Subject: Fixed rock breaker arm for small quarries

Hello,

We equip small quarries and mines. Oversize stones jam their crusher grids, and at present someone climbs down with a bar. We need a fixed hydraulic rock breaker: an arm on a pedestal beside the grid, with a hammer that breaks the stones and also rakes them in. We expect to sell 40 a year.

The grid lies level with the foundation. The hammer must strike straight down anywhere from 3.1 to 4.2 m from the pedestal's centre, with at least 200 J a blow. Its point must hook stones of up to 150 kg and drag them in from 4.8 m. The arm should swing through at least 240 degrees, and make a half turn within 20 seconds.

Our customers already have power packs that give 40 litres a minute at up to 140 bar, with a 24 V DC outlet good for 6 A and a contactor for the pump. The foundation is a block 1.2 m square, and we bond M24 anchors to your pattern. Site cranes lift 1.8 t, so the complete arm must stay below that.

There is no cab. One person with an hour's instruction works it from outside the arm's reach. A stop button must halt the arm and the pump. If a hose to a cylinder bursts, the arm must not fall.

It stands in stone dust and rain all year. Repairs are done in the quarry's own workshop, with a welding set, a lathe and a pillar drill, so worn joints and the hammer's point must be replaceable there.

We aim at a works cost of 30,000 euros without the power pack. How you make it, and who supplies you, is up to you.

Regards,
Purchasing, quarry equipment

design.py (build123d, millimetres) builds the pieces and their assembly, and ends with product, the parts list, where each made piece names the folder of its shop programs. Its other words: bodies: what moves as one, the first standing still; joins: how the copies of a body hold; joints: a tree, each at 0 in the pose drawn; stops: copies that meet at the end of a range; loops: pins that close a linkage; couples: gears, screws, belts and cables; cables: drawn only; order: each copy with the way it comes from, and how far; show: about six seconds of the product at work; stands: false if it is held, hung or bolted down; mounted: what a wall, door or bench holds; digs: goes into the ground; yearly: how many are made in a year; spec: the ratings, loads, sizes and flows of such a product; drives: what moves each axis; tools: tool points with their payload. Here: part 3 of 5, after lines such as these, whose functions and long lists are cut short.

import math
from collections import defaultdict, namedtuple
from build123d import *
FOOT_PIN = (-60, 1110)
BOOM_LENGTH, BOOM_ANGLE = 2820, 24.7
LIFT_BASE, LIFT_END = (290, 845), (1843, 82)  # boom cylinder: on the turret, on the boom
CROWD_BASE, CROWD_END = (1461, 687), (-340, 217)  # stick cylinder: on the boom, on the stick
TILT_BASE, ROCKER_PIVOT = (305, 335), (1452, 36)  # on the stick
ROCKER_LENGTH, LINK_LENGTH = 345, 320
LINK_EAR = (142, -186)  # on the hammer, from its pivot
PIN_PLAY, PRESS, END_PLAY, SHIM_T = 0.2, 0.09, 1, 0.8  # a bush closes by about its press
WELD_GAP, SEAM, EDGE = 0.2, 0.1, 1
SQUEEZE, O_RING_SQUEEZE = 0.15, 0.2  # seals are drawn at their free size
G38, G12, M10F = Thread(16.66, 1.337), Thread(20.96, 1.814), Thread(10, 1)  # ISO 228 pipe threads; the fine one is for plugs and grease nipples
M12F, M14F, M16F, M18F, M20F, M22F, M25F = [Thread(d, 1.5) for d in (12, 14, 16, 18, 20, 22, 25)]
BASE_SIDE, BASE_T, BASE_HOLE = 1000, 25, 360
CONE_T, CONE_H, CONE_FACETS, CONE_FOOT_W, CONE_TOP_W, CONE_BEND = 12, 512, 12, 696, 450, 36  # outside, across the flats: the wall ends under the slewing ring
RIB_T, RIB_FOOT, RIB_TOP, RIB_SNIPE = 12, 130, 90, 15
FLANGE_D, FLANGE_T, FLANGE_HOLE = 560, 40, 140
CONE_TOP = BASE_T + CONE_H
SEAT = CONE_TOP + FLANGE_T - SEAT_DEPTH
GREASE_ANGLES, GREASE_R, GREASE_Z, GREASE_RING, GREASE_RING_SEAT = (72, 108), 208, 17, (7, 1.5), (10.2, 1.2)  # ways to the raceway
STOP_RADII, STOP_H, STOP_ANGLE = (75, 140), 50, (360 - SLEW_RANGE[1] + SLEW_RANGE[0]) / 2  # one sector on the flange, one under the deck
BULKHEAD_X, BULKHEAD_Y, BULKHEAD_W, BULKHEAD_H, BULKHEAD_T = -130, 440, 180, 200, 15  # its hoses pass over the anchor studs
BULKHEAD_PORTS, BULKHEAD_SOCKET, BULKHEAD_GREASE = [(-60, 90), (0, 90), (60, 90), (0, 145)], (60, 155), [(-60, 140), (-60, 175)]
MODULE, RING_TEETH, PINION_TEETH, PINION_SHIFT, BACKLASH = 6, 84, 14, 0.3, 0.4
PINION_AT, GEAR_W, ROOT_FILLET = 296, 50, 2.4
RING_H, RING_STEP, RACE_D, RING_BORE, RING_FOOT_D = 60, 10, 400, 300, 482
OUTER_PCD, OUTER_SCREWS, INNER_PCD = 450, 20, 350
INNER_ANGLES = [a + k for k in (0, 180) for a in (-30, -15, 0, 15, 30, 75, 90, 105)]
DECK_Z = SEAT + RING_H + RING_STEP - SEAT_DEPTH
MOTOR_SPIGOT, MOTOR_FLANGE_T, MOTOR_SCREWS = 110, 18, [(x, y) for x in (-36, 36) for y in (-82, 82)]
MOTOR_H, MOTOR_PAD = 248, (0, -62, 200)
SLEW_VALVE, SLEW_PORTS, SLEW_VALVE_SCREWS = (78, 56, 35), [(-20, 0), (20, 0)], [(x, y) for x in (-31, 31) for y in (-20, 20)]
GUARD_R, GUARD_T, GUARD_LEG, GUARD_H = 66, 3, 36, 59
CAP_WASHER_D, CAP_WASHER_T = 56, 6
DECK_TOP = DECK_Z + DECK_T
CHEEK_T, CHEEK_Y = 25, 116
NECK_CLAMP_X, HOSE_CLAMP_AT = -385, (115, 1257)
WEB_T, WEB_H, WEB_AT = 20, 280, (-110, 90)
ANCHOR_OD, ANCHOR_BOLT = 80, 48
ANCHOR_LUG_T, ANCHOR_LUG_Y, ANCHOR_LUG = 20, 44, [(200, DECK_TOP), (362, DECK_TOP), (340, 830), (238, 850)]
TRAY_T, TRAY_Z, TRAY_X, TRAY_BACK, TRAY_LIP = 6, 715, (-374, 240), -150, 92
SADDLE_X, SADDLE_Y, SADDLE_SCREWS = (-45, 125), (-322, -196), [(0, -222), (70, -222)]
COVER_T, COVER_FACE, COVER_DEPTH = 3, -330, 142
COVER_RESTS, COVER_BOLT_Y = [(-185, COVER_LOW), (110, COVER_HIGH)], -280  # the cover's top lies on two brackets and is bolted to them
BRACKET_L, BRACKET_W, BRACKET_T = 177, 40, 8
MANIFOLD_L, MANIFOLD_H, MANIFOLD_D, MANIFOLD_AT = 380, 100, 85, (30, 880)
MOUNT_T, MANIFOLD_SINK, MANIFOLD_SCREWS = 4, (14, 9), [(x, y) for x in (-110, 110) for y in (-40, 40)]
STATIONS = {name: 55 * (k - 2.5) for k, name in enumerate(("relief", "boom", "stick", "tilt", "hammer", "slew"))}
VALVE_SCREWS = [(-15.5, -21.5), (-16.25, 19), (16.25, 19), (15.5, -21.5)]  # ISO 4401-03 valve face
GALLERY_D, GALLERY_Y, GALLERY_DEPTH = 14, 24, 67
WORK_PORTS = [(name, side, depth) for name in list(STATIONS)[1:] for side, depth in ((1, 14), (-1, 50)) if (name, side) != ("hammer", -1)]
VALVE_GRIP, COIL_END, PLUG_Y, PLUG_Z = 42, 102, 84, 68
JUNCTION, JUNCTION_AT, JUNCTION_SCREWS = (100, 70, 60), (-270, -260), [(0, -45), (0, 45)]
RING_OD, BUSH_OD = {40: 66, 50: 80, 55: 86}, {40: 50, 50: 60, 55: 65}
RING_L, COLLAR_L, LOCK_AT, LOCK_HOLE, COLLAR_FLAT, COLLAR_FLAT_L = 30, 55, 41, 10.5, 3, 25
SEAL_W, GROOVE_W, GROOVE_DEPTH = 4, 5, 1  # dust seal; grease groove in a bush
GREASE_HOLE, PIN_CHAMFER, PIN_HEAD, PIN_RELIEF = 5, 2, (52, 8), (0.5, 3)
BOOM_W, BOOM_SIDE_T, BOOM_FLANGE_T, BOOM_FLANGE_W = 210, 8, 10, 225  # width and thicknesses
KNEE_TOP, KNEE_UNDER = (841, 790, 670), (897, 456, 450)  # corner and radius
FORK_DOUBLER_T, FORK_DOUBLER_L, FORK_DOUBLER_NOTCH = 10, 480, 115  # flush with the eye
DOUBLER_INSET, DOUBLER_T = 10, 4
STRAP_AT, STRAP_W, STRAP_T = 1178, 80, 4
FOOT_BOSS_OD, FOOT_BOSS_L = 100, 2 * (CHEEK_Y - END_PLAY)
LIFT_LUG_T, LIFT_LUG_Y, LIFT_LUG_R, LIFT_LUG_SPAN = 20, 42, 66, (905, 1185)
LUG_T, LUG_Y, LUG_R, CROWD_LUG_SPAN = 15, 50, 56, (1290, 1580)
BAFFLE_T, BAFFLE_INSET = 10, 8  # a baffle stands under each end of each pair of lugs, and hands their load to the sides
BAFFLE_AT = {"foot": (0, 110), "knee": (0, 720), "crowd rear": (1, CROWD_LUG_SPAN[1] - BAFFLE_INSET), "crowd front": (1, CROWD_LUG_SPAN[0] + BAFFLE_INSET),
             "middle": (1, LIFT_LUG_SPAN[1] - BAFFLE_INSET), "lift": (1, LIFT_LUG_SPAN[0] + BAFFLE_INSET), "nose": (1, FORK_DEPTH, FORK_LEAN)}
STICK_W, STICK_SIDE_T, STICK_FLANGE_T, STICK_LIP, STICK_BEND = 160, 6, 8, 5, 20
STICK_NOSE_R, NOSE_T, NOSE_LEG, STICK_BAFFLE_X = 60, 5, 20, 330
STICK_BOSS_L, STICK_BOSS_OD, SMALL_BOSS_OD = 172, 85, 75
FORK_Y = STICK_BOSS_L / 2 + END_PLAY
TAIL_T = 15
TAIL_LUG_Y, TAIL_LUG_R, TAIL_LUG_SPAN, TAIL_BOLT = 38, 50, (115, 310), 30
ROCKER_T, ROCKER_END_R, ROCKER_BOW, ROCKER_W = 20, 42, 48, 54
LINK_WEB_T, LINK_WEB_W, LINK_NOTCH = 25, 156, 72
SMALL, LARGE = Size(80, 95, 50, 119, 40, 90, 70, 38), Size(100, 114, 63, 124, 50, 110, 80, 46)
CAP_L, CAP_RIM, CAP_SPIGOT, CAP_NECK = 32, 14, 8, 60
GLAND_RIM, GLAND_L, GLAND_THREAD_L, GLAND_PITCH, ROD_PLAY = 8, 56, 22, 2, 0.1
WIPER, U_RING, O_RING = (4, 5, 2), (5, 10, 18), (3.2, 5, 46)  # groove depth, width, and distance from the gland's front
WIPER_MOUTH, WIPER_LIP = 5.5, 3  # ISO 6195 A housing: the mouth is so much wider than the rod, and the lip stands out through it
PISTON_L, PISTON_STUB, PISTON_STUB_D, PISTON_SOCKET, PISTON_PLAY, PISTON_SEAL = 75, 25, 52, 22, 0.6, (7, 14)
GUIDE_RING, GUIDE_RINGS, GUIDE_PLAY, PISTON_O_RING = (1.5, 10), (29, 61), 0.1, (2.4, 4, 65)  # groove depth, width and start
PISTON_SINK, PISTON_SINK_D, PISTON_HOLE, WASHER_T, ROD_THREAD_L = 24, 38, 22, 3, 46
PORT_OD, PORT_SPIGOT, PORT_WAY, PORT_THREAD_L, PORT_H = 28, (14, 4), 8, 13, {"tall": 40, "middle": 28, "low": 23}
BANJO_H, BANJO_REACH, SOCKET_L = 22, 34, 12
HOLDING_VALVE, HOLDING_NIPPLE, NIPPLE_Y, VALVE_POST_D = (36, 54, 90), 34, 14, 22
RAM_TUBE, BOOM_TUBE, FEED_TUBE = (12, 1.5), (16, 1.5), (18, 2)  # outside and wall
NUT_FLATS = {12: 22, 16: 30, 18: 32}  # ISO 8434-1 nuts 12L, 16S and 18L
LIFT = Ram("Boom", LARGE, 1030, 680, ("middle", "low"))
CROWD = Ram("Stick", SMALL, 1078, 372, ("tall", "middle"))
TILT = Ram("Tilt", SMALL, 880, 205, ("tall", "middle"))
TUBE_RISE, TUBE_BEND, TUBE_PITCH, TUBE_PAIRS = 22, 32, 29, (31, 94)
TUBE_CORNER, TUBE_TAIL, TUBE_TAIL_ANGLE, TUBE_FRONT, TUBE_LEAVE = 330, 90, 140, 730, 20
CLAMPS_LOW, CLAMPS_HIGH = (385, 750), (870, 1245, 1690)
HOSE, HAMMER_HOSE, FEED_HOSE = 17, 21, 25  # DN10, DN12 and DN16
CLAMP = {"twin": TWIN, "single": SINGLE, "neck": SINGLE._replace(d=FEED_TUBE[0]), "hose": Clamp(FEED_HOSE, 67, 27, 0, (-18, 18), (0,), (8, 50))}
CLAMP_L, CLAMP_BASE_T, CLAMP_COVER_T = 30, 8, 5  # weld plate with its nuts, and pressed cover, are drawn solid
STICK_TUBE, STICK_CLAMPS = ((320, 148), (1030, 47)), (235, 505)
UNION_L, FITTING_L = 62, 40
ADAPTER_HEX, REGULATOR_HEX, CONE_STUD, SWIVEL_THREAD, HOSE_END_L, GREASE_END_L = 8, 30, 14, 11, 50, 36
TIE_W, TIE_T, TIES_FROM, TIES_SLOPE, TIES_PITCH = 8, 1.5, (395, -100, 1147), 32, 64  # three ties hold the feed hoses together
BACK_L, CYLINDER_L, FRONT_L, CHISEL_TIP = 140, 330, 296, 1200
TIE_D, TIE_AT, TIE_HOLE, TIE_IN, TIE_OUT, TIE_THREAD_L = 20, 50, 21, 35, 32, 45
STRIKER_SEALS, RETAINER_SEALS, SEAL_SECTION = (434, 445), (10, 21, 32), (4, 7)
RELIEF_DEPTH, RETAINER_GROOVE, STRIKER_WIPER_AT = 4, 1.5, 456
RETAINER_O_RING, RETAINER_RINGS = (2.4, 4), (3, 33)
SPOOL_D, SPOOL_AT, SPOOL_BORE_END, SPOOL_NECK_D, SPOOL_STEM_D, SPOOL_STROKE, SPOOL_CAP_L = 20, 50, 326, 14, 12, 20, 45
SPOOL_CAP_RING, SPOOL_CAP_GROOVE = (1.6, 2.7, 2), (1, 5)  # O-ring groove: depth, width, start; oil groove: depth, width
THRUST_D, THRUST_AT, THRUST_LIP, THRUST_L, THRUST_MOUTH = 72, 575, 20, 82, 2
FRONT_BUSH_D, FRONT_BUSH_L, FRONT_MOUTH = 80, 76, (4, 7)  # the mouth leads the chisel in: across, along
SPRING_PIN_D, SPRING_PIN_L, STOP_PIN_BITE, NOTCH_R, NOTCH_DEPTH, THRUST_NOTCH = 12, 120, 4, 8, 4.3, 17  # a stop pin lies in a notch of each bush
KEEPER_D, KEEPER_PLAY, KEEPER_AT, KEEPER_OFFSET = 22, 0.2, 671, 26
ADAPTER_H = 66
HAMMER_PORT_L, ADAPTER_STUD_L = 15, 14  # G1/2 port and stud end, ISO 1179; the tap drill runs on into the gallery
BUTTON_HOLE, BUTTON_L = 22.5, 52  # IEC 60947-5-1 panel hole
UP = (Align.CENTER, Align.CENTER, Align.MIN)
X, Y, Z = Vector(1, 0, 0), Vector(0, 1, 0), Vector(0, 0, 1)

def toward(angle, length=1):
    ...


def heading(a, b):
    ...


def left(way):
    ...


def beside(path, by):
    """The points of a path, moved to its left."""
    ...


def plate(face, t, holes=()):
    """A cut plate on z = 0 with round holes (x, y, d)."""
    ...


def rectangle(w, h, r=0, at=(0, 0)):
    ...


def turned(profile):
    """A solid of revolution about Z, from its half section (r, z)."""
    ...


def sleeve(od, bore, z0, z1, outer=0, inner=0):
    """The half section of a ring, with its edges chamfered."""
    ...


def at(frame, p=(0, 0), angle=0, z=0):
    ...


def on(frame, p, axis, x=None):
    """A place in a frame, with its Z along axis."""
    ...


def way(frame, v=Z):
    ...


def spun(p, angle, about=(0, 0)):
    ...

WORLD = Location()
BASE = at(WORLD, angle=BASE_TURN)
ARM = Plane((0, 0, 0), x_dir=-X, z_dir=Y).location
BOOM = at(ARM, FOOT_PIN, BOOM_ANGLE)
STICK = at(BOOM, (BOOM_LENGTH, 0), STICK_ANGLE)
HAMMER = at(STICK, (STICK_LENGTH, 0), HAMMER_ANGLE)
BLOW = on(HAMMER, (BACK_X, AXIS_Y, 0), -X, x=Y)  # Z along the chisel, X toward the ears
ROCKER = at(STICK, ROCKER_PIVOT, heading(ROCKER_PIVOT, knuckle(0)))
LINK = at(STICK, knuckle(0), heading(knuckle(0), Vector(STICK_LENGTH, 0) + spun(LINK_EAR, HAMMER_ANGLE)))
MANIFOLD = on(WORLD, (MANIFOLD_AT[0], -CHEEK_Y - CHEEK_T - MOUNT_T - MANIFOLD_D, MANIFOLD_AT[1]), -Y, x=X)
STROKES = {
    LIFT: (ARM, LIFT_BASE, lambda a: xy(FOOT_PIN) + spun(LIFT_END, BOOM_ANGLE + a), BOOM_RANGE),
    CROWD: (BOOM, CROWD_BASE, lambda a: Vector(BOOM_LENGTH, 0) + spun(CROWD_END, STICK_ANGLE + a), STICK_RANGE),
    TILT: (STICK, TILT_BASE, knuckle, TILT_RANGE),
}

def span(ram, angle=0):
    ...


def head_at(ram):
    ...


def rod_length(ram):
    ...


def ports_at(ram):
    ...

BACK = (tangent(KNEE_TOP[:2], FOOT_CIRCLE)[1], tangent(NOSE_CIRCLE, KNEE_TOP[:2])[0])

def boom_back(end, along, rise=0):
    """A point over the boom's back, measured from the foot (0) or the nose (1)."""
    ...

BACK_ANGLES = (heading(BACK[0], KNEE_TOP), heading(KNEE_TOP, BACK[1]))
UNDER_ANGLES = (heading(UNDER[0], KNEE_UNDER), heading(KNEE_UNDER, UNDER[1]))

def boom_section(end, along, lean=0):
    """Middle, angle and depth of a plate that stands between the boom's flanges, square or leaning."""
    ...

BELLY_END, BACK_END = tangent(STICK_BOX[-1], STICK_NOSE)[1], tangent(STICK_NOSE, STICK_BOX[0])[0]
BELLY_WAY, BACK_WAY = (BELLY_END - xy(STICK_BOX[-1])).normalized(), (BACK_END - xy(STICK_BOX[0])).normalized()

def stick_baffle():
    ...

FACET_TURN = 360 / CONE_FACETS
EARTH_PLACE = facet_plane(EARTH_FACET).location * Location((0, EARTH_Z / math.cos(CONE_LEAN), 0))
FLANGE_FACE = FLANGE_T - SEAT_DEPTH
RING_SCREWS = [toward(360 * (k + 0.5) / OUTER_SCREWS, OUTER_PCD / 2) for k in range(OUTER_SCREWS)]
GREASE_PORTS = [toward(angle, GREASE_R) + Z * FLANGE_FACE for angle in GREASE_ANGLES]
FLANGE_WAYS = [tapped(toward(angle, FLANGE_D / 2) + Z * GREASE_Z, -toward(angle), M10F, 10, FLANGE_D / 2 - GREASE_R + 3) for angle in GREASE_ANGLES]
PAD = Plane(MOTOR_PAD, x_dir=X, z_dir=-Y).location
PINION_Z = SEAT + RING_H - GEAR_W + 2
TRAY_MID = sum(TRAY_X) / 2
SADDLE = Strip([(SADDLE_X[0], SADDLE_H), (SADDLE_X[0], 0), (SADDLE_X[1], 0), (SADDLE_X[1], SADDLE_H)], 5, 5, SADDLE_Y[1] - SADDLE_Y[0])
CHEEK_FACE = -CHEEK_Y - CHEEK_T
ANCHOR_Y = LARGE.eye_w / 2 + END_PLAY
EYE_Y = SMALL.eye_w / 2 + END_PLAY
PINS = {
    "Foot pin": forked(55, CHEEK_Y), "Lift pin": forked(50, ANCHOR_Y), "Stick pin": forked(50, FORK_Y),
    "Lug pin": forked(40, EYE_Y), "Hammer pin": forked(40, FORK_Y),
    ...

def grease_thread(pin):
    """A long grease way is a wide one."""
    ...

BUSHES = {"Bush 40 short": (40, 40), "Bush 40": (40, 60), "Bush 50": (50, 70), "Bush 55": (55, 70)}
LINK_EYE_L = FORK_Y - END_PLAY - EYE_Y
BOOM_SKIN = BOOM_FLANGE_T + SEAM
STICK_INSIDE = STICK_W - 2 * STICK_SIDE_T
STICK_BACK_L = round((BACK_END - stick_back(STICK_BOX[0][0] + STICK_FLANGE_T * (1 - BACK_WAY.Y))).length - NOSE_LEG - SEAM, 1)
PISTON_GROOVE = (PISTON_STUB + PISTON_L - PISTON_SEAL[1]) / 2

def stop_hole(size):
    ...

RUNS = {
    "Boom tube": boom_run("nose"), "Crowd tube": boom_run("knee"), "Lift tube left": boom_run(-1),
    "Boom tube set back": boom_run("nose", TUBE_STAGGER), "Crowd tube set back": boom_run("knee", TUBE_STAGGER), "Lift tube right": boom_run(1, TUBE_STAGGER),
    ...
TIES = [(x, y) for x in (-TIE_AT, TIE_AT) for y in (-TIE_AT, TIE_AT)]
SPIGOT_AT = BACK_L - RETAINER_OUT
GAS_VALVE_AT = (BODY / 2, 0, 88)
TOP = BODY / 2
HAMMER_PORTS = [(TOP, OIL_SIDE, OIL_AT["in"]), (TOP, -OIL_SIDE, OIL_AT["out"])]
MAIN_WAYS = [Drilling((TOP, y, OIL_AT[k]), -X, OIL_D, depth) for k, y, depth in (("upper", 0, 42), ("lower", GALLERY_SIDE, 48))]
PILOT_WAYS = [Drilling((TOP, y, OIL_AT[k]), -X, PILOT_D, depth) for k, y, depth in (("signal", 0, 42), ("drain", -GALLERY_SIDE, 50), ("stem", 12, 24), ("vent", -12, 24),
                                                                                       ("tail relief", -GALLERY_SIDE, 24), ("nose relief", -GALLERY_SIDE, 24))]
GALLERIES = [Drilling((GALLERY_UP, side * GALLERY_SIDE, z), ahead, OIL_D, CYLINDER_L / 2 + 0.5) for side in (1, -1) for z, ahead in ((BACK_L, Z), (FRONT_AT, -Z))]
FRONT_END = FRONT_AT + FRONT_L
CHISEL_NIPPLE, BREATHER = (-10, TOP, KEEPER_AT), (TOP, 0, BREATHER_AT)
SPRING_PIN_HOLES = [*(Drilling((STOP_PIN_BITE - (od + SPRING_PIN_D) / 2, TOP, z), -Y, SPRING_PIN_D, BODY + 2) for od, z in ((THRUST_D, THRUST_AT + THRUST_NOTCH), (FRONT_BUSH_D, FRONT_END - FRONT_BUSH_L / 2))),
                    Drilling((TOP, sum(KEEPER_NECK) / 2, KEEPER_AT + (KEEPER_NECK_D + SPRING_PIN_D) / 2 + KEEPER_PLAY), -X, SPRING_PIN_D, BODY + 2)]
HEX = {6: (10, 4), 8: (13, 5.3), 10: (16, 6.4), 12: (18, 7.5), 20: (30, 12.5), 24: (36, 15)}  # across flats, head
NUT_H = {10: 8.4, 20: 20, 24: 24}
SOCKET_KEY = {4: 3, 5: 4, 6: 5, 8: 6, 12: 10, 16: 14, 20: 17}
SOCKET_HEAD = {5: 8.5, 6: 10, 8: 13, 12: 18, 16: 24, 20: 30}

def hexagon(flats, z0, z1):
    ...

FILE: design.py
def stack(*lengths, bore=0, socket=None):
    """A fitting along Z: lengths (d, z0, z1), round or, with a negative d, hexagonal; a socket is (d, z0, z1) too."""
    with BuildPart() as part:
        for d, z0, z1 in lengths:
            add(hexagon(-d, z0, z1) if d < 0 else turned(sleeve(d, 0, z0, z1)))
        if bore:
            Cylinder(bore / 2, 1000, mode=Mode.SUBTRACT)
        if socket:
            add(stack(socket), mode=Mode.SUBTRACT)
    return part.part


def make_bolt(d, length):
    return stack((-HEX[d][0], 0, HEX[d][1]), (d, -length, 0))


def make_screw(d, length):
    return stack((SOCKET_HEAD[d], 0, d), (d, -length, 0), socket=(-SOCKET_KEY[d], 0.45 * d, d))


def make_pan_screw(d, length, head, high):
    return turned([(0, -length), (d / 2, -length), (d / 2, 0), (head / 2, 0), (head / 2, high, high * 0.6), (0, high)])


def make_set_screw(d, length):
    return stack((d, -length, 0), socket=(-d / 2, -d / 2, 0))


def make_nut(d, flats, high):
    return stack((-flats, 0, high), bore=d)


def make_washer(bore, od, t):
    return turned(sleeve(od, bore, 0, t))


def make_dust_seal(d):
    return make_washer(d - SQUEEZE * (BUSH_OD[d] - d) - PIN_PLAY, BUSH_OD[d] + PRESS, SEAL_W)


def make_shim(d):
    return make_washer(d + 0.4, RING_OD[d] - 4, SHIM_T)


def make_lock_nut(d):
    flats, high = HEX[d][0], NUT_H[d]
    return stack((-flats, 0, high), (0.94 * flats, high, high + 0.3 * d), bore=d)


def make_steel_lock_nut(d):
    """Full height, all steel, with a pinched crown."""
    flats, high = HEX[d][0], NUT_H[d]
    return stack((-flats, 0, 0.8 * high), (0.9 * flats, 0.8 * high, high), bore=d)


def make_spring_pin():
    """As it sits in its hole; the slit is left out"""
    return turned(sleeve(SPRING_PIN_D, SPRING_PIN_D - 5, -SPRING_PIN_L / 2, SPRING_PIN_L / 2, EDGE))


def make_cord_ring(bore, cord):
    with BuildPart() as ring:
        Torus((bore + cord) / 2, cord / 2)
    return ring.part


def make_piston_o_ring(size):
    depth = PISTON_O_RING[0]
    cord = depth / (1 - O_RING_SQUEEZE)
    return make_cord_ring(size.rod + 2 * (depth - cord), cord)


def make_o_ring(bore, play, groove=O_RING):
    cord = groove[0] / (1 - O_RING_SQUEEZE)
    with BuildPart() as ring:
        with Locations((0, 0, groove[1] / 2)):
            Torus((bore - play + cord) / 2 - groove[0], cord / 2)
    return ring.part


def make_lip_seal(d, play, depth, width):
    """A U-ring, open toward -Z."""
    lip, back, top = (d - play) / 2 - SQUEEZE * depth, d / 2 + depth, width - 0.5
    return turned([(lip, 0), (lip + depth / 4, 0), ((lip + back) / 2, 0.7 * top), (back - depth / 4, 0), (back, 0), (back, top), (lip, top)])


def make_wiper(d, play):
    """Its foot lies in the groove, and its lip reaches out toward +Z and scrapes ahead of the metal."""
    (depth, width, _), r = WIPER, (d - play) / 2
    lip, back, neck, top = r - SQUEEZE * depth, d / 2 + depth, (d + WIPER_MOUTH) / 2 - 0.25, width - 0.5
    return turned([(r + 1, 0), (back, 0), (back, top), (neck, top), (lip + 0.8, width + WIPER_LIP), (lip, width + WIPER_LIP), (lip, width + WIPER_LIP - 1), (r + 1, top - 1)])


def make_guide_ring(size):
    depth, width = GUIDE_RING
    return make_washer(size.bore - 2 * depth, size.bore - GUIDE_PLAY, width - 0.3)


def make_piston_seal(size):
    depth, top = PISTON_SEAL[0], PISTON_SEAL[1] - 0.5
    root, lip = size.bore / 2 - depth, size.bore / 2 + SQUEEZE * depth
    return turned([(root, 0), (root + depth / 2, 0), (lip, top / 3), (lip, 2 * top / 3), (root + depth / 2, top), (root, top)])


def make_nipple():
    return stack((M10F.d, -6, 0), (-11, 0, 5), (5, 5, 8), (6.5, 8, 12))


def make_button_nipple():
    return stack((M16F.d, -7, 0), (-17, 0, 5), (10, 5, 8), (16, 8, 10.5))


def make_adapter(stud, cone, flats, body, bore):
    """A port's stud with a 24 degree male end, ISO 8434-1."""
    return stack((stud.d, -round(0.7 * stud.d), 0), (-flats, 0, body), (cone.d, body, body + CONE_STUD), bore=bore)


def make_hose_end(cone, flats, length, bore):
    """A swivel nut, which turns on the nipple of the crimped ferrule."""
    return stack((-flats, 0, 16), (bore + 5, 16, 20), (flats, 20, length), bore=bore, socket=(cone.d, 0, SWIVEL_THREAD))


def make_hose_tie():
    with BuildPart() as tie:
        with BuildSketch():
            SlotCenterToCenter(FEED_HOSE, FEED_HOSE + 2 * TIE_T)
            with Locations((FEED_HOSE + 4, 0)):
                Rectangle(8, 7)
            SlotCenterToCenter(FEED_HOSE, FEED_HOSE, mode=Mode.SUBTRACT)
        extrude(amount=TIE_W / 2, both=True)
    return tie.part


def make_bulkhead_union():
    return stack((G12.d, -BULKHEAD_T - 20, 0), (-27, 0, 24), (30, 24, 64), bore=12)


def make_grease_end():
    return stack((M10F.d, -8, 0), (-14, 0, 10), (13, 10, 30), bore=4)


def make_control_socket():
    return stack((M25F.d, -BULKHEAD_T - 20, 0), (-32, 0, 8), (30, 8, 50), (20, 50, 64))


def make_union(size):
    """A cutting-ring union on a tube's end, with a hose's ferrule."""
    d = size[0]
    return stack((-NUT_FLATS[d], -SOCKET_L, 6), (NUT_FLATS[d] - 8, 6, 10), (5 - NUT_FLATS[d], 10, 18), (d, 18, 20), (NUT_FLATS[d] - 2, 20, UNION_L - SOCKET_L),
                 bore=d - 2 * size[1], socket=(d, -SOCKET_L, 0))


def make_feed_stud():
    return stack((G12.d, -13, 0), (-27, 0, 14), (26, 14, 22), (-NUT_FLATS[FEED_TUBE[0]], 22, FITTING_L), bore=14, socket=(FEED_TUBE[0], FITTING_L - SOCKET_L, FITTING_L))


def make_hammer_adapter():
    return stack((G12.d, -ADAPTER_STUD_L, 0), (-24, 0, 26), (18, 26, 34), (24, 34, ADAPTER_H), bore=11)


def make_plug(thread, length):
    return stack((thread.d, -length, 0), socket=(-thread.d / 2, -length / 2, 0))


def make_gas_valve():
    return stack((G38.d, -11, 0), (-22, 0, 9), (14, 9, 20))


def make_breather():
    return stack((G38.d, -11, 0), (-22, 0, 9), (18, 9, 14), bore=6)


def make_banjo():
    with BuildPart() as banjo:
        Cylinder(PORT_OD / 2, BANJO_H, align=UP)
        with Locations(Plane((0, 0, BANJO_H / 2), z_dir=X)):
            Cylinder(9, BANJO_REACH, align=UP)
            Cylinder(4, BANJO_REACH, align=UP, mode=Mode.SUBTRACT)
            with Locations((0, 0, BANJO_REACH)):
                Hole(RAM_TUBE[0] / 2, SOCKET_L)
        Hole(G38.d / 2 + 0.2)
    return banjo.part


def make_banjo_bolt():
    with BuildPart() as bolt:
        add(stack((-22, 0, 8), (G38.d, -BANJO_H - 11, 0), socket=(9, -BANJO_H - 11, -5)))
        with Locations(Plane((0, 0, -BANJO_H / 2), z_dir=X)):
            Cylinder(3.5, 20, mode=Mode.SUBTRACT)
    return bolt.part


def make_holding_valve():
    """In the tubes' line along Z, with two hose studs on +X."""
    h, w, length = HOLDING_VALVE
    with BuildPart() as valve:
        Box(h, w, length)
        fillet(valve.edges().filter_by(Axis.Z), 3)
        with Locations(*[Plane((0, 0, side * length / 2), z_dir=Z * side) for side in (1, -1)]):
            Hole(RAM_TUBE[0] / 2, SOCKET_L)
            Hole(4, SOCKET_L + 14)
        with Locations(Plane((h / 2, 0, 0), z_dir=X)):
            Hole(4.25, h)
        for side in (1, -1):
            add(Plane((0, side * NIPPLE_Y, side * NIPPLE_Y), x_dir=Z, z_dir=X) * stack((-19, h / 2, HOLDING_NIPPLE), socket=(RAM_TUBE[0], HOLDING_NIPPLE - SOCKET_L, HOLDING_NIPPLE)))
    return valve.part


STOP_VALVE_AT, STOP_VALVE_L = 50, 150


def make_stop_valve():
    nut = NUT_FLATS[BOOM_TUBE[0]]
    with BuildPart() as valve:
        add(stack((-nut, -SOCKET_L, 6), (22, 6, 90), (-nut, 90, 110), (24, 110, STOP_VALVE_L), socket=(BOOM_TUBE[0], -SOCKET_L, 0)))
        with Locations((4, 0, STOP_VALVE_AT)):
            Box(48, 30, 56)
        add(Plane((0, 0, STOP_VALVE_AT), z_dir=X) * stack((-26, 28, 52), (20, 52, 68), (10, 68, 104)))
    return valve.part


def make_valve_handle():
    return turned([(0, 104), (4.96, 104), (4.96, 94), (10, 94), (26, 102, 3), (26, 110, 3), (0, 110)])


def make_clamp_base(kind):
    clamp = CLAMP[kind]
    return plate(rectangle(CLAMP_L, clamp.width, 3), CLAMP_BASE_T, [(0, y, clamp.screw[0]) for y in clamp.bolts])


def make_clamp_cover(kind):
    return plate(rectangle(CLAMP_L, CLAMP[kind].width - 1, 3), CLAMP_COVER_T, [(0, 0, CLAMP[kind].screw[0] + 0.6)])


def make_clamp_half(kind):
    clamp = CLAMP[kind]
    middle = clamp.rise - CLAMP_BASE_T
    with BuildPart() as half:
        add(plate(rectangle(CLAMP_L, clamp.width, 3), middle - clamp.gap / 2, [(0, y, clamp.screw[0] + 0.6) for y in clamp.bolts]))
        with Locations(*[Plane((0, y, middle), z_dir=X) for y in clamp.tubes]):
            Cylinder(clamp.d / 2, CLAMP_L, mode=Mode.SUBTRACT)
    return half.part


def operator_body():
    return stack((M22F.d, -18, 0), (20, -BUTTON_L, -18))


def make_button_body():
    return operator_body() + stack((29, 0, 14))


def make_button_cap():
    return turned([(0, 14), (12, 14), (12, 21, 2), (0, 21)])


def make_starter_body():
    return operator_body() + plate(rectangle(82, 56, 8), 12)


def make_starter_key():
    return plate(rectangle(22, 26, 4), 8)


def make_selector():
    return operator_body() + stack((26, 0, 5)) + plate(rectangle(8, 24, 3), 20)


def make_cable_gland():
    return stack((M20F.d, -12, 0), (-24, 0, 6), (22, 6, 24), bore=12)


def make_grommet():
    return turned([(6.2, -5.6), (11, -5.6), (11, -4.6), (8.9, -4.6), (8.9, 0.1), (11, 0.1), (11, 2), (6.2, 2)])


def make_supply_plug():
    return stack((22, 0, 44), (16, 44, 56))


# ================================================================ where each copy stands, what holds it, and in which order it goes on
PLACES, BODIES, JOINS, ORDER = defaultdict(list), defaultdict(list), [], []


def listed(v):
    return [round(c, 4) + 0 for c in v]


class Unit:
    """What is built as one, in the order of its steps."""

    def __init__(self, name, body):
        self.name, self.body, self.steps = name, body, []

    def step(self, copies, source, travel, then):
        moves = {"path": [listed(v) for v in (source.normalized() * travel, *then)]} if then else {"from": listed(source.normalized()), "travel": travel}
        self.steps.append({"put": copies, **moves})

    def add(self, piece, *places, source=None, travel=150, then=(), body=None, **joins):
        """Copies that come from source, or else along their own Z, and by the moves in then before that; joins such as weld=[...] name what they are joined to."""
        names, last = [], Vector()
        for place in places:
            PLACES[piece].append(place)
            names.append(f"{piece}-{len(PLACES[piece])}")
            BODIES[body or self.body].append(names[-1])
            JOINS.extend([names[-1], other, how] for how, others in joins.items() for other in ([others] if isinstance(others, str) else others))
            side = way(place) if source is None else source
            if side != last:
                self.step([], side, travel, then)
            self.steps[-1]["put"].append(names[-1])
            last = side
        return names[0] if len(names) == 1 else names

    def along_with(self, piece, place, body=None):
        """The other part of the bought unit that was added last."""
        name = self.add(piece, place, body=body)
        self.steps.pop()
        self.steps[-1]["put"].append(name)
        return name

    def wind(self, piece, *places):
        """A strip from the roll, laid round its groove."""
        self.add(piece, *places)
        self.steps[-1] = {"put": self.steps[-1]["put"], "in_place": "wound"}

    def mount(self, unit, source, travel, *then):
        ORDER.append({"group": unit.name, "steps": unit.steps})
        self.step(["@" + unit.name], source, travel, then)


def flat(frame, side, inner, t):
    """A plate of thickness t on one side of the arm's plane, with its inner face at inner."""
    return at(frame, z=inner if side > 0 else -inner - t)


def outward(frame, side, z):
    return on(frame, (0, 0, side * z), Z * side, x=X)


def weld_eye(unit, pivot, d, gap, side, lock, plates):
    return unit.add(f"Collar {d}" if side == lock else f"Ring {d}", outward(pivot, side, gap), weld=plates)


def line_bore(unit, pivot, boss, bush, half):
    """Bushes and dust seals, pressed into a boss from its ends."""
    d, length = BUSHES[bush]
    if half > length:
        unit.add(bush, *(outward(pivot, side, half - SEAL_W - 1 - length) for side in (-1, 1)), press=boss)
    else:
        unit.add(bush, at(pivot, z=-length / 2), press=boss)
    unit.add(f"Dust seal {d}", *(outward(pivot, side, half - SEAL_W) for side in (-1, 1)), press=boss, travel=30)

def pin_up(pivot, name, body, gaps, lock, shims_from):
    """Shims, then the pin from its greased end, then the cross bolt and its nut."""
    pin = PINS[name]
    machine.add(f"Shim {pin.d}", *(outward(pivot, side, gap - (END_PLAY + SHIM_T) / 2) for gap in gaps for side in (-1, 1)), source=shims_from, travel=140, body=body)
    start = pin.grease[len(pin.grease) // 2]
    place = on(pivot, (0, 0, -lock * start), Z * lock, x=X)
    machine.add(name, place, source=-way(place), travel=pin.length + 60, body=body)
    machine.add("Grease nipple" if grease_thread(pin) == M10F else "Button nipple", on(place, (0, 0, -PIN_HEAD[1] * pin.head), -Z), travel=30, body=body)
    seat = (ANCHOR_OD if name == "Anchor pin" else RING_OD[pin.d]) / 2 - COLLAR_FLAT
    machine.add(f"Cross bolt {LOCK_BOLT[pin.d]}", on(place, (seat, 0, pin.lock), X, x=Y), travel=110, body=body)
    machine.add("Lock nut M10", on(place, (-seat, 0, pin.lock), -X, x=Y), travel=22, body=body)


def swivels(unit, ports, adapter="Port adapter", end="Hose end", hexagon_l=ADAPTER_HEX, **more):
    """An adapter in each port, and on it the nut of a hose, which tightens without twisting the hose."""
    ends = [at(port, z=hexagon_l + CONE_STUD - SWIVEL_THREAD) for port in ports]
    unit.add(adapter, *ports, travel=30, **more)
    unit.add(end, *ends, travel=30, **more)
    return ends


def close_clamp(unit, place, kind, tubes=(), **more):
    clamp = CLAMP[kind]
    level = 2 * clamp.rise - CLAMP_BASE_T
    unit.add(f"Clamp half {kind}", on(place, (0, 0, level), -Z, x=X), source=way(place), travel=60, clamp=tubes, **more)
    if len(clamp.tubes) > 1:
        unit.add(f"Clamp cover {kind}", at(place, z=level), travel=60, **more)
        level += CLAMP_COVER_T
    unit.add("Screw M{}x{}".format(*clamp.screw), *(at(place, (0, y), z=level) for y in clamp.bolts), travel=60, **more)


LOCK_BOLT = {40: 75, 50: 90, 55: 100}
machine = Unit("machine", "base")
FORWARD = -X

# ---- pedestal
pedestal = Unit("pedestal", "base")
shell = Unit("cone with flange and ribs", "base")
HALVES = [at(BASE, angle=a, z=BASE_T) for a in (0, 180)]
halves = [shell.add("Cone", HALVES[0])]
halves.append(shell.add("Cone", HALVES[1], source=way(HALVES[1], toward(90 + FACET_TURN / 2)), weld=halves[0]))
FLANGE = at(WORLD, z=CONE_TOP)
flange = shell.add("Flange", FLANGE, weld=halves)
ribs = [shell.add("Cone rib", on(at(place, angle=a), (0, RIB_T / 2, 0), -Y, x=X), source=-Z, travel=CONE_H + 10, weld=[half, flange]) for half, place in zip(halves, HALVES) for a in (90, 180)]
base_plate = pedestal.add("Base plate", BASE)
pedestal.mount(shell, Z, 100)
JOINS.extend([other, base_plate, "weld"] for other in (*halves, *ribs))
slew_stop = pedestal.add("Slew stop", at(BASE, z=CONE_TOP + FLANGE_T), weld=flange)
BULKHEAD = on(WORLD, (BULKHEAD_X, BULKHEAD_Y, BASE_T), X, x=Y)
pedestal.add("Bulkhead", BULKHEAD, source=Z, travel=700, weld=base_plate)
machine.mount(pedestal, Z, 100)
SUPPLY_UNIONS = [at(BULKHEAD, p, z=BULKHEAD_T) for p in BULKHEAD_PORTS]
CONTROL_SOCKET = at(BULKHEAD, BULKHEAD_SOCKET, z=BULKHEAD_T)
GREASE_STARTS = [at(BULKHEAD, p, z=BULKHEAD_T) for p in BULKHEAD_GREASE]
machine.add("Bolt M8x12", *(on(place * EARTH_PLACE, (0, 0, 0), -Z) for place in HALVES), travel=30)
machine.add("Bulkhead union", *SUPPLY_UNIONS, travel=60)
machine.add("Control socket", CONTROL_SOCKET, travel=60)
machine.add("Grease hose end", *GREASE_STARTS, travel=30)
GREASE_ENDS = swivels(machine, [on(FLANGE, h.at, -h.along) for h in FLANGE_WAYS], "Grease adapter", "Grease swivel end")
machine.add("Grease nipple", *(on(p, (0, 0, -BULKHEAD_T), -Z) for p in GREASE_STARTS), travel=30)

# ---- slewing ring and turret
machine.add("Grease O-ring", *(at(FLANGE, p, z=FLANGE_FACE - GREASE_RING_SEAT[1] / 2) for p in GREASE_PORTS), travel=30)
outer_ring = machine.add("Slewing ring outer", at(WORLD, z=SEAT))
machine.along_with("Slewing ring inner", at(WORLD, z=SEAT), "turret")
machine.add("Screw M16x60", *(at(WORLD, p, z=SEAT + RING_H - 20) for p in RING_SCREWS))
turret = Unit("turret", "turret")
deck = turret.add("Deck", at(WORLD, z=DECK_Z))
dog = turret.add("Slew stop", at(WORLD, angle=180, z=DECK_Z - STOP_H), source=-Z, weld=deck)
FOOT, ANCHOR = at(ARM, FOOT_PIN, 90), at(ARM, LIFT_BASE, 90)
cheeks = []
for side, name in ((-1, "Valve cheek"), (1, "Cheek")):
    cheeks.append(turret.add(name, flat(ARM, side, CHEEK_Y, CHEEK_T), source=Z, travel=600, weld=deck))
    weld_eye(turret, FOOT, 55, CHEEK_Y, side, -1, cheeks[-1])
    cradle = turret.add("Anchor lug", flat(ARM, side, ANCHOR_LUG_Y, ANCHOR_LUG_T), source=Z, travel=600, weld=deck)
    turret.add("Anchor boss", outward(ANCHOR, side, ANCHOR_Y), weld=[cheeks[-1], cradle])
turret.add("Turret web", *(on(WORLD, (-r - WEB_T / 2, 0, DECK_TOP), X, x=Y) for r in WEB_AT), source=Z, travel=600, weld=[deck, *cheeks])
turret.add("Cover bracket", *(at(WORLD, (x, CHEEK_FACE), z=z - COVER_T - BRACKET_T) for x, z in COVER_RESTS), source=-Y, weld=cheeks[0])
NECK_CLAMPS = [on(WORLD, (NECK_CLAMP_X, CHEEK_FACE, MANIFOLD_AT[1] + side * GALLERY_Y), -Y, x=X) for side in (1, -1)]
HOSE_CLAMP = on(WORLD, (HOSE_CLAMP_AT[0], CHEEK_FACE, HOSE_CLAMP_AT[1]), -Y, x=X)
turret.add("Clamp base single", *NECK_CLAMPS, travel=60, weld=cheeks[0])
turret.add("Clamp base hose", HOSE_CLAMP, travel=60, weld=cheeks[0])
turret.add("Pinion guard", at(WORLD, (PINION_AT, 0), z=DECK_Z - GUARD_H), source=-Z, weld=deck)  # last, once the ring's seat is milled
machine.mount(turret, Z, 200)
for spot in (toward(a, INNER_PCD / 2) for a in INNER_ANGLES):
    way_in = {"travel": 100, "then": [spot]} if abs(spot.Y) > CHEEK_Y else {"travel": 650}
    machine.add("Screw M16x50", at(WORLD, spot, z=DECK_TOP), body="turret", **way_in)

slew_drive = Unit("slew drive", "turret")
MOTOR, PINION = at(WORLD, (PINION_AT, 0), z=DECK_TOP), at(WORLD, (PINION_AT, 0), 180 / PINION_TEETH, PINION_Z)
slew_motor = slew_drive.add("Slew motor", MOTOR)
slew_shaft = slew_drive.along_with("Slew motor shaft", PINION, "pinion")
pinion = slew_drive.add("Pinion", PINION, source=-Z, body="pinion")
slew_drive.add("Pinion washer", at(PINION, z=-CAP_WASHER_T), source=-Z, body="pinion")
slew_drive.add("Bolt M12x30", on(PINION, (0, 0, -CAP_WASHER_T), -Z), body="pinion")
machine.mount(slew_drive, Z, 400)
machine.add("Screw M12x40", *(at(MOTOR, p, z=MOTOR_FLANGE_T) for p in MOTOR_SCREWS), travel=300, body="turret")
VALVE_FACE = at(MOTOR * PAD, z=SLEW_VALVE[2])
machine.add("Slew valve", MOTOR * PAD, travel=80, body="turret")
machine.add("Screw M8x45", *(at(VALVE_FACE, p) for p in SLEW_VALVE_SCREWS), travel=80, body="turret")
*MOTOR_ENDS, MOTOR_DRAIN = swivels(machine, [*(at(VALVE_FACE, p) for p in SLEW_PORTS), at(MOTOR, z=MOTOR_H)], body="turret")

# ---- valves under the cover
shelf = Unit("valve tray", "turret")
TRAY_PLACE = on(WORLD, (TRAY_MID, 0, TRAY_Z), X, x=Y)
tray = shelf.add("Tray", TRAY_PLACE)
shelf.add("Tray saddle", on(WORLD, (0, sum(SADDLE_Y) / 2, DECK_TOP), -Y, x=X), source=-Z, weld=tray)
machine.mount(shelf, -Y, 300)
machine.add("Screw M12x25", *(at(WORLD, p, z=DECK_TOP + SADDLE.t) for p in SADDLE_SCREWS), body="turret")
JUNCTION_PLACE = at(WORLD, JUNCTION_AT, z=TRAY_Z + TRAY_T)
machine.add("Junction box", JUNCTION_PLACE, body="turret")
machine.add("Screw M5x10", *(at(JUNCTION_PLACE, p, z=4) for p in JUNCTION_SCREWS), body="turret")
bank = Unit("manifold", "turret")
bank.add("Manifold", MANIFOLD)
bank.add("Plug G38", *(on(MANIFOLD, (MANIFOLD_L / 2, side * GALLERY_Y, -GALLERY_DEPTH), X) for side in (1, -1)), travel=30)
WORK_ENDS = {}
for name, side, depth in WORK_PORTS:
    fitting = {"adapter": "Flow regulator", "hexagon_l": REGULATOR_HEX} if name == "slew" else {}
    WORK_ENDS[name, side], = swivels(bank, [on(MANIFOLD, (STATIONS[name], MANIFOLD_H / 2, -depth), Y, x=X)], **fitting)
studs = bank.add("Feed stud", *(on(MANIFOLD, (-MANIFOLD_L / 2, side * GALLERY_Y, -GALLERY_DEPTH), -X, x=Z) for side in (1, -1)), travel=40)


def tube_end(place, name, end):
    """A place on a tube's end that looks out of it."""
    points = RUNS[name].points[::end]
    out = (points[-1] - points[-2]).normalized()
    return on(place, points[-1], out, x=(Z if abs(out.Z) < 0.5 else Y).cross(out))


FEED_ENDS, necks = [], []
for name, y, fitting in zip(("Pressure neck", "Return neck"), (GALLERY_Y, -GALLERY_Y), studs):
    place = at(MANIFOLD, (0, y), z=-GALLERY_DEPTH)
    necks.append(bank.add(name, place, source=-X, travel=400, crimp=fitting))
    FEED_ENDS.append(tube_end(place, name, 1))
    bank.add("Union 18", FEED_ENDS[-1], travel=30, crimp=necks[-1])
bank.add("Manifold mount", *(at(MANIFOLD, p, z=-MANIFOLD_D - MOUNT_T) for p in MANIFOLD_SCREWS), source=Y, travel=30)
machine.add("Clamp half neck", *(at(p, z=CLAMP_BASE_T) for p in NECK_CLAMPS), travel=60, body="turret")
machine.mount(bank, -Y, 300)
machine.add("Screw M8x90", *(at(MANIFOLD, p, z=-MANIFOLD_SINK[1]) for p in MANIFOLD_SCREWS), body="turret")
for place, neck in zip(NECK_CLAMPS, necks):
    close_clamp(machine, place, "neck", neck, body="turret")
machine.add("Clamp half hose", at(HOSE_CLAMP, z=CLAMP_BASE_T), travel=60, body="turret")
close_clamp(machine, HOSE_CLAMP, "hose", body="turret")
TIES_WAY = X.rotate(Axis.Y, TIES_SLOPE)
HOSE_TIES = [on(WORLD, Vector(TIES_FROM) + TIES_WAY * TIES_PITCH * k, TIES_WAY, x=TIES_WAY.cross(Y)) for k in range(3)]
machine.add("Hose tie", *HOSE_TIES, source=-Y, travel=60, body="turret")
for name, x in STATIONS.items():
    machine.add("Relief valve" if name == "relief" else "Solenoid valve", at(MANIFOLD, (x, 0)), travel=4, then=[Z * 150, -Y * 300], body="turret")
    machine.add("Screw M5x50", *(at(MANIFOLD, (x + dx, dy), z=VALVE_GRIP) for dx, dy in VALVE_SCREWS), body="turret")

# ---- boom
boom = Unit("boom", "boom")
NOSE, LIFT_EYE, CROWD_EYE = at(BOOM, (BOOM_LENGTH, 0), 70), at(BOOM, LIFT_END, UNDER_ANGLES[1]), at(BOOM, CROWD_BASE, BACK_ANGLES[1])
INSIDE = BOOM_W / 2 - BOOM_SIDE_T
walls, sides, fork_doublers = {}, {}, {}
for side in (-1, 1):
    walls[side] = Unit(f"boom wall {'left' if side < 0 else 'right'}", "boom")
    sides[side] = walls[side].add("Boom side", flat(BOOM, side, INSIDE, BOOM_SIDE_T))
    fork_doublers[side] = walls[side].add("Fork doubler", flat(BOOM, side, INSIDE - FORK_DOUBLER_T, FORK_DOUBLER_T), source=Y * -side, weld=sides[side])
    walls[side].add("Foot doubler", flat(BOOM, side, BOOM_W / 2, DOUBLER_T), source=Y * side, weld=sides[side])
    walls[side].add("Boom strap", flat(at(BOOM, *boom_section(1, STRAP_AT)[:2]), side, BOOM_W / 2, STRAP_T), source=Y * side, weld=sides[side])
    weld_eye(walls[side], NOSE, 50, FORK_Y, side, -1, sides[side])
boom.mount(walls[-1], -Y, 100)
bottom = boom.add("Boom bottom", BOOM, source=-way(BOOM, Y), travel=500, weld=[sides[-1], fork_doublers[-1]])
top = boom.add("Boom top", BOOM, source=way(BOOM, Y), travel=400, weld=[sides[-1], fork_doublers[-1]])
for name, spot in BAFFLE_AT.items():
    between = fork_doublers if name == "nose" else sides
    baffle = boom.add(f"Boom baffle {name}", on(at(BOOM, *boom_section(*spot)[:2]), (-BAFFLE_T / 2, 0, 0), X, x=Y), source=Y, travel=250, weld=[between[-1], bottom, top])
    JOINS.append([between[1], baffle, "weld"])
boom.mount(walls[1], Y, 250)
JOINS.extend([wall[1], other, "weld"] for wall in (sides, fork_doublers) for other in (bottom, top))
foot_boss = boom.add("Foot boss", BOOM, travel=300, weld=list(sides.values()))
for side in (-1, 1):
    weld_eye(boom, LIFT_EYE, 50, ANCHOR_Y, side, 1, boom.add("Lift lug", flat(BOOM, side, LIFT_LUG_Y, LIFT_LUG_T), source=-Z, travel=200, weld=bottom))
    weld_eye(boom, CROWD_EYE, 40, EYE_Y, side, 1, boom.add("Crowd lug", flat(BOOM, side, LUG_Y, LUG_T), source=Z, travel=200, weld=top))
# The outer tubes are clamped all along the back, the inner ones at the foot and where they leave the knee
OUTER_CLAMPS = [(boom_back(end, s, BOOM_SKIN), BACK_ANGLES[end]) for end, spots in enumerate((CLAMPS_LOW, CLAMPS_HIGH)) for s in spots]
LEAVE_ANGLE = BACK_ANGLES[0] - TUBE_LEAVE
KNEE_CLAMP = beside([BACK[0], KNEE_TOP, BACK[1]], -KNEE_TOP[2])[1] + spun((CLAMP_L / 2, KNEE_TOP[2] + BOOM_SKIN), LEAVE_ANGLE)
CLAMPS = {side * y: [on(at(BOOM, p, angle, side * y), (0, 0, 0), Y, x=X) for p, angle in spots]
          for y, spots in zip(TUBE_PAIRS[::-1], (OUTER_CLAMPS, [OUTER_CLAMPS[0], (KNEE_CLAMP, LEAVE_ANGLE)])) for side in (-1, 1)}
for places in CLAMPS.values():
    boom.add("Clamp base twin", *places, travel=60, weld=top)
line_bore(boom, BOOM, foot_boss, "Bush 55", FOOT_BOSS_L / 2)

# Tubes across the boom's back, from left to right
INNER, OUTER = [[y - TUBE_PITCH / 2, y + TUBE_PITCH / 2] for y in TUBE_PAIRS]
LINES = {("tilt", 1): ("Boom tube", -OUTER[1]), ("hammer", 1): ("Boom tube set back", -OUTER[0]), ("boom", 1): ("Lift tube left", -INNER[1]), ("stick", 1): ("Crowd tube set back", -INNER[0]),
         ("stick", -1): ("Crowd tube", INNER[0]), ("boom", -1): ("Lift tube right", INNER[1]), ("hammer", -1): ("Boom tube", OUTER[0]), ("tilt", -1): ("Boom tube set back", OUTER[1])}
LINE_ENDS, LINE_TUBES = {}, {}
for middle, places in CLAMPS.items():
    boom.add("Clamp half twin", *(at(p, z=CLAMP_BASE_T) for p in places), travel=60)
    tubes = []
    for line, (name, y) in sorted(LINES.items(), key=lambda item: abs(item[1][1])):
        if abs(y - middle) < TUBE_PITCH:
            piped = Unit(f"{line[0]} line {'A' if line[1] > 0 else 'B'}", "boom")
            tubes.append(piped.add(name, at(BOOM, z=y)))
            LINE_ENDS[line] = [tube_end(at(BOOM, z=y), name, end) for end in (-1, 1)]
            LINE_TUBES[line] = tubes[-1]
            piped.add("Union 16", *LINE_ENDS[line][line == ("hammer", 1):], travel=30, crimp=tubes[-1])
            boom.mount(piped, way(BOOM, toward(LEAVE_ANGLE + 90)), *((30, Y * 2 * y) if name.startswith("Boom tube") else (300,)))
    for place in places:
        close_clamp(boom, place, "twin", tubes)
STOP_VALVE = at(LINE_ENDS["hammer", 1][0], angle=180 * (way(LINE_ENDS["hammer", 1][0], X).Z < 0))
stop_valve = boom.add("Stop valve", STOP_VALVE, travel=60, crimp=LINE_TUBES["hammer", 1])
boom.add("Stop valve handle", on(STOP_VALVE, (0, 0, STOP_VALVE_AT), X), travel=30, press=stop_valve)
machine.mount(boom, way(BOOM, toward(BACK_ANGLES[0])), 500)
pin_up(FOOT, "Foot pin", "turret", [CHEEK_Y], -1, Z)


# ---- cylinders
RAM_PLACES, RAM_STUDS, RAM_PARTS = {}, {}, {}


def cylinder(ram):
    frame, base, end, _ = STROKES[ram]
    size, name = ram.size, ram.name.lower()
    kind, bush = ("large", "Bush 50") if size == LARGE else ("small", "Bush 40")
    line = at(frame, base, heading(base, end(0)))
    axis = RAM_PLACES[ram] = on(line, (0, 0, 0), X, x=Y)
    ahead, aside = way(axis), way(axis, X)
    case = Unit(f"{name} cylinder", f"{name} barrel")
    barrel = case.add(f"{ram.name} barrel", at(axis, z=size.flat + CAP_L))
    cap = case.add(f"Cap {kind}", at(axis, z=size.flat), source=-ahead, weld=barrel)
    eye = case.add(f"Eye {kind}", line, source=-ahead, weld=cap)
    head = case.add(f"Head {kind}", at(axis, z=head_at(ram)), weld=barrel)
    seats = []
    for port, z, od, wall in zip(ram.ports, ports_at(ram), (size.od, size.head_od), (barrel, head)):
        case.add(f"Port {port}", on(axis, (od / 2, 0, z), X), travel=40, weld=wall)
        seats.append((od / 2 + PORT_H[port], 0, z))
    case.add(f"Valve post {ram.ports[0]}", on(axis, (size.od / 2, 0, ram.valve), X), travel=40, weld=barrel)
    line_bore(case, line, eye, bush, size.eye_w / 2)

    ram_rod = Unit(f"{name} rod", f"{name} rod")
    heel = span(ram) - size.flat - rod_length(ram)
    rod = ram_rod.add(f"{ram.name} rod", at(axis, z=heel))
    rod_eye = at(line, (span(ram), 0), 180)
    line_bore(ram_rod, rod_eye, ram_rod.add(f"Eye {kind}", rod_eye, source=ahead, weld=rod), bush, size.eye_w / 2)
    packing = Unit(f"{name} gland", case.body)
    gland = packing.add(f"Gland {kind}", at(axis, z=ram.front - GLAND_RIM))
    for seal, (_, width, back) in (("Rod seal", U_RING), ("Wiper", WIPER), ("Gland O-ring", O_RING)):
        packing.add(f"{seal} {kind}", at(axis, z=ram.front - back - width + (seal != "Gland O-ring") * 0.25), source=-ahead if seal == "Gland O-ring" else ahead, travel=80)
    ram_rod.mount(packing, -ahead, rod_length(ram))
    stop = ram_rod.add(f"{ram.name} stop tube", at(axis, z=heel + PISTON_SOCKET), source=-ahead, travel=400)
    back = at(axis, z=heel + PISTON_SOCKET - PISTON_L)
    packed = Unit(f"{name} piston", ram_rod.body)
    piston = packed.add(f"Piston {kind}", back)
    packed.add(f"Piston O-ring {kind}", at(back, z=PISTON_O_RING[2] + PISTON_O_RING[1] / 2), travel=30)
    packed.add(f"Piston seal {kind}", at(back, z=PISTON_GROOVE + 0.25), source=-ahead)
    packed.wind(f"Guide ring {kind}", *(at(back, z=z + 0.15) for z in GUIDE_RINGS))
    ram_rod.mount(packed, -ahead, 150)
    ram_rod.add("Washer M20", at(back, z=PISTON_SINK - WASHER_T), source=-ahead)
    ram_rod.add("Screw M20x70", on(back, (0, 0, PISTON_SINK - WASHER_T), -Z))  # class 12.9 on a hardened washer, drawn to 170 kN against the piston's greatest pull of 118
    ram_rod.add("Set screw M6x6", on(back, ((size.rod - ROD_PLAY) / 2 + 6, 0, PISTON_L + stop_hole(size).at[2]), X), travel=20)
    case.mount(ram_rod, ahead, ram.front)

    pipework = Unit(f"{name} cylinder tubes", case.body)
    level = seats[0][0] + BANJO_H / 2
    valve_place = at(axis, (level, 0), z=ram.valve)
    valve = pipework.add("Holding valve", valve_place)
    for end_name, seat, side in zip(("base", "head"), seats, (-1, 1)):
        pipe = pipework.add(f"{ram.name} {end_name} tube", on(valve_place, (0, 0, side * (HOLDING_VALVE[2] / 2 - SOCKET_L)), Z * side), travel=40, crimp=valve)
        pipework.add("Banjo", on(axis, seat, X, x=Z * -side), source=ahead * side, travel=40, crimp=pipe)
    RAM_STUDS[ram] = []
    for side in (-1, 1):
        nipple = on(valve_place, (HOLDING_NIPPLE - SOCKET_L, side * NIPPLE_Y, side * NIPPLE_Y), X, x=(0, side * math.sin(math.radians(42)), -math.cos(math.radians(42))))
        if ram == TILT:
            pipe = pipework.add("Tilt elbow tube", nipple, travel=60, crimp=valve)
            RAM_STUDS[ram].append(tube_end(nipple, "Tilt elbow tube", 1))
            pipework.add("Union 12", RAM_STUDS[ram][-1], travel=30, crimp=pipe)
        else:
            RAM_STUDS[ram].append(nipple)
    case.mount(pipework, aside, 200)
    case.add("Banjo bolt", *(on(axis, Vector(seat) + X * BANJO_H, X) for seat in seats), travel=60)
    case.add("Screw M8x45", on(valve_place, (HOLDING_VALVE[0] / 2, 0, 0), X), travel=120)
    RAM_PARTS[ram] = {"barrel": barrel, "rod": rod, "cap": cap, "piston": piston, "gland": gland, "stop": stop}
    return case


machine.mount(cylinder(LIFT), FORWARD, 500)
pin_up(ANCHOR, "Anchor pin", "turret", [ANCHOR_Y], -1, way(ARM, toward(-55)))
pin_up(LIFT_EYE, "Lift pin", "boom", [ANCHOR_Y], 1, way(ARM, toward(-45)))

# ---- stick
stick = Unit("stick", "stick")
INSIDE = STICK_INSIDE / 2
TAIL_EYE, TILT_EYE, WRIST, ROCKER_EYE = at(STICK, CROWD_END, 90), at(STICK, TILT_BASE, 180), at(HAMMER, angle=90), at(ROCKER, angle=90)
near = stick.add("Stick side", flat(STICK, -1, INSIDE, STICK_SIDE_T))
belly = stick.add("Stick belly", STICK, weld=near)
nose = stick.add("Stick nose", STICK, travel=200, weld=[near, belly])
inner = stick.add("Stick baffle", on(at(STICK, stick_baffle()[0]), (-BAFFLE_T / 2, 0, 0), X, x=Y), source=Y, travel=200, weld=[near, belly])
far = stick.add("Stick side", flat(STICK, 1, INSIDE, STICK_SIDE_T), weld=[belly, nose, inner])
back = stick.add("Stick back", on(STICK, BACK_END - BACK_WAY * (NOSE_LEG + STICK_BACK_L / 2), -left(BACK_WAY), x=BACK_WAY), source=way(STICK, Y), travel=200, weld=[near, far, nose, belly])
bosses = [stick.add(name, place, travel=250, weld=[near, far]) for name, place in (("Stick boss", STICK), ("Nose boss", ROCKER_EYE), ("Nose boss", WRIST))]
STICK_RUN = at(STICK, STICK_TUBE[0], heading(*STICK_TUBE))
for side, wall in ((-1, near), (1, far)):
    stick.add("Nose doubler", flat(STICK, side, STICK_W / 2, DOUBLER_T), source=Y * side, weld=wall)
    tail = stick.add("Tail plate", flat(STICK, side, STICK_W / 2, TAIL_T), source=Y * side, weld=wall)
    brace = stick.add("Tail lug", flat(STICK, side, TAIL_LUG_Y, LUG_T), source=-way(STICK, X), travel=300, weld=belly)
    stick.add("Tail boss", outward(TAIL_EYE, side, EYE_Y), weld=[tail, brace])
    weld_eye(stick, TILT_EYE, 40, EYE_Y, side, 1, stick.add("Tilt lug", flat(STICK, side, LUG_Y, LUG_T), source=way(STICK, Y), weld=back))
    stick.add("Clamp base single", *(outward(at(STICK_RUN, (s, 0)), side, STICK_W / 2) for s in STICK_CLAMPS), travel=60, weld=wall)
for boss, bush, place in zip(bosses, ("Bush 50", "Bush 40", "Bush 40"), (STICK, ROCKER_EYE, WRIST)):
    line_bore(stick, place, boss, bush, STICK_BOSS_L / 2)
STICK_ENDS = {}
for side in (-1, 1):
    places = [outward(at(STICK_RUN, (s, 0)), side, STICK_W / 2) for s in STICK_CLAMPS]
    stick.add("Clamp half single", *(at(p, z=CLAMP_BASE_T) for p in places), travel=60)
    place = on(STICK_RUN, (0, 0, side * (STICK_W / 2 + TUBE_RISE)), X, x=Y)
    pipe = stick.add("Stick tube", place, source=Y * side, travel=60)
    STICK_ENDS[side] = [tube_end(place, "Stick tube", end) for end in (-1, 1)]
    stick.add("Union 16", *STICK_ENDS[side], travel=30, crimp=pipe)
    for place in places:
        close_clamp(stick, place, "single", pipe)
machine.mount(stick, FORWARD, 500)
pin_up(NOSE, "Stick pin", "boom", [FORK_Y], -1, way(ARM, toward(80)))
machine.mount(cylinder(CROWD), Z, 400)
pin_up(CROWD_EYE, "Lug pin", "boom", [EYE_Y], 1, Z)
pin_up(TAIL_EYE, "Tail pin", "stick", [EYE_Y], 1, Z)
machine.mount(cylinder(TILT), FORWARD, 400)
pin_up(TILT_EYE, "Lug pin", "stick", [EYE_Y], 1, way(ARM, toward(45)))

# ---- link and rockers
link = Unit("link", "link")
KNUCKLE, LINK_FOOT = at(ROCKER, (ROCKER_LENGTH, 0), 90), at(HAMMER, LINK_EAR, 0)
web = link.add("Link web", on(LINK, (0, -LINK_WEB_T / 2, 0), Y, x=X))
link_eyes = [at(LINK, z=side * (EYE_Y + LINK_EYE_L / 2)) for side in (-1, 1)]
eyes = link.add("Link eye", *link_eyes, source=-way(LINK, X), weld=web)
line_bore(link, LINK_FOOT, link.add("Nose boss", LINK_FOOT, source=way(LINK, X), weld=web), "Bush 40", STICK_BOSS_L / 2)
for eye, place in zip(eyes, link_eyes):
    line_bore(link, place, eye, "Bush 40 short", LINK_EYE_L / 2)
machine.mount(link, way(LINK, X), 400)
for side in (-1, 1):
    lever = Unit(f"rocker {'left' if side < 0 else 'right'}", "rocker")
    bar = lever.add("Rocker", flat(ROCKER, side, FORK_Y + END_PLAY, ROCKER_T))
    for pivot in (ROCKER_EYE, KNUCKLE):
        weld_eye(lever, pivot, 40, FORK_Y, side, -1, bar)
    machine.mount(lever, Y * side, 100)
pin_up(ROCKER_EYE, "Rocker pin", "rocker", [FORK_Y], -1, way(ARM, toward(180)))
pin_up(KNUCKLE, "Rocker pin", "rocker", [EYE_Y, FORK_Y], -1, way(ARM, toward(-40)))

# ---- hammer
DOWNWARD = way(BLOW)
cell = Unit("power cell", "hammer")
front_head = cell.add("Front head", BLOW)
thrust = cell.add("Thrust bush", at(BLOW, z=THRUST_AT), travel=220, press=front_head)
cell.add("Front bush", at(BLOW, z=FRONT_END - FRONT_BUSH_L), press=front_head)
*STOP_PINS, KEEPER_LOCK = [on(BLOW, Vector(h.at) + h.along * TOP, -h.along) for h in SPRING_PIN_HOLES]
cell.add("Spring pin", *STOP_PINS, press=front_head)
cell.add("Grease nipple", on(BLOW, CHISEL_NIPPLE, Y), travel=30)
cell.add("Breather", on(BLOW, BREATHER, X), travel=30)
cell.add("Tie rod", *(at(BLOW, p, z=-TIE_OUT) for p in TIES), source=-DOWNWARD)
block = Unit("hammer cylinder", "hammer")
block.add("Hammer cylinder", BLOW)
block.add("Plug M10", *(on(BLOW, h.at, -h.along) for h in PILOT_WAYS), travel=20)
block.add("Plug M14", *(on(BLOW, Vector(h.at) - h.along * 3 * (h in MAIN_WAYS), -h.along) for h in (*MAIN_WAYS, *GALLERIES)), travel=20)
for s in STRIKER_SEALS:
    block.add("Striker seal", at(BLOW, z=s + 0.25), travel=80)
block.add("Striker wiper", at(BLOW, z=STRIKER_WIPER_AT + 0.25), travel=80)
spool = block.add("Spool", at(BLOW, (SPOOL_AT, 0)), source=-DOWNWARD, travel=220, body="spool")
capped = Unit("spool cap", "hammer")
spool_cap = capped.add("Spool cap", at(BLOW, (SPOOL_AT, 0), z=BACK_L))
capped.add("Spool cap O-ring", at(BLOW, (SPOOL_AT, 0), z=BACK_L + SPOOL_CAP_RING[2]), source=-DOWNWARD, travel=20)
block.mount(capped, -DOWNWARD, 60)
HAMMER_ENDS = [on(BLOW, p, X) for p in HAMMER_PORTS]
block.add("Hammer adapter", *HAMMER_ENDS, travel=30)
cell.mount(block, -DOWNWARD, 560)
striker = cell.add("Striker", BLOW, source=-DOWNWARD, travel=650, body="striker")
packed = Unit("seal retainer", "hammer")
retainer = packed.add("Seal retainer", at(BLOW, z=SPIGOT_AT))
packed.add("Tail seal", on(BLOW, (0, 0, SPIGOT_AT + RETAINER_SEALS[-1] + SEAL_SECTION[1] - 0.25), -Z), travel=80)  # its lips face the oil, the others' the gas
for s in RETAINER_SEALS[-2::-1]:
    packed.add("Tail seal", at(BLOW, z=SPIGOT_AT + s + 0.25), source=-DOWNWARD, travel=80)
for s in RETAINER_RINGS[::-1]:
    packed.add("Retainer O-ring", at(BLOW, z=SPIGOT_AT + s), source=-DOWNWARD, travel=80)
cell.mount(packed, -DOWNWARD, 260)
cell.add("Back head", BLOW, source=-DOWNWARD, travel=220)
cell.add("Washer M20", *(on(BLOW, (*p, 0), -Z) for p in TIES), travel=60)
cell.add("Lock nut M20", *(on(BLOW, (*p, -WASHER_T), -Z) for p in TIES), travel=60)
cell.add("Gas valve", on(BLOW, GAS_VALVE_AT, X), travel=30)
chisel = cell.add("Chisel", BLOW, travel=260, body="chisel")

keeper = cell.add("Keeper pin", on(BLOW, (KEEPER_OFFSET, 0, KEEPER_AT), Y), travel=170)
cell.add("Spring pin", KEEPER_LOCK, press=front_head)
hammer = Unit("hammer", "hammer")
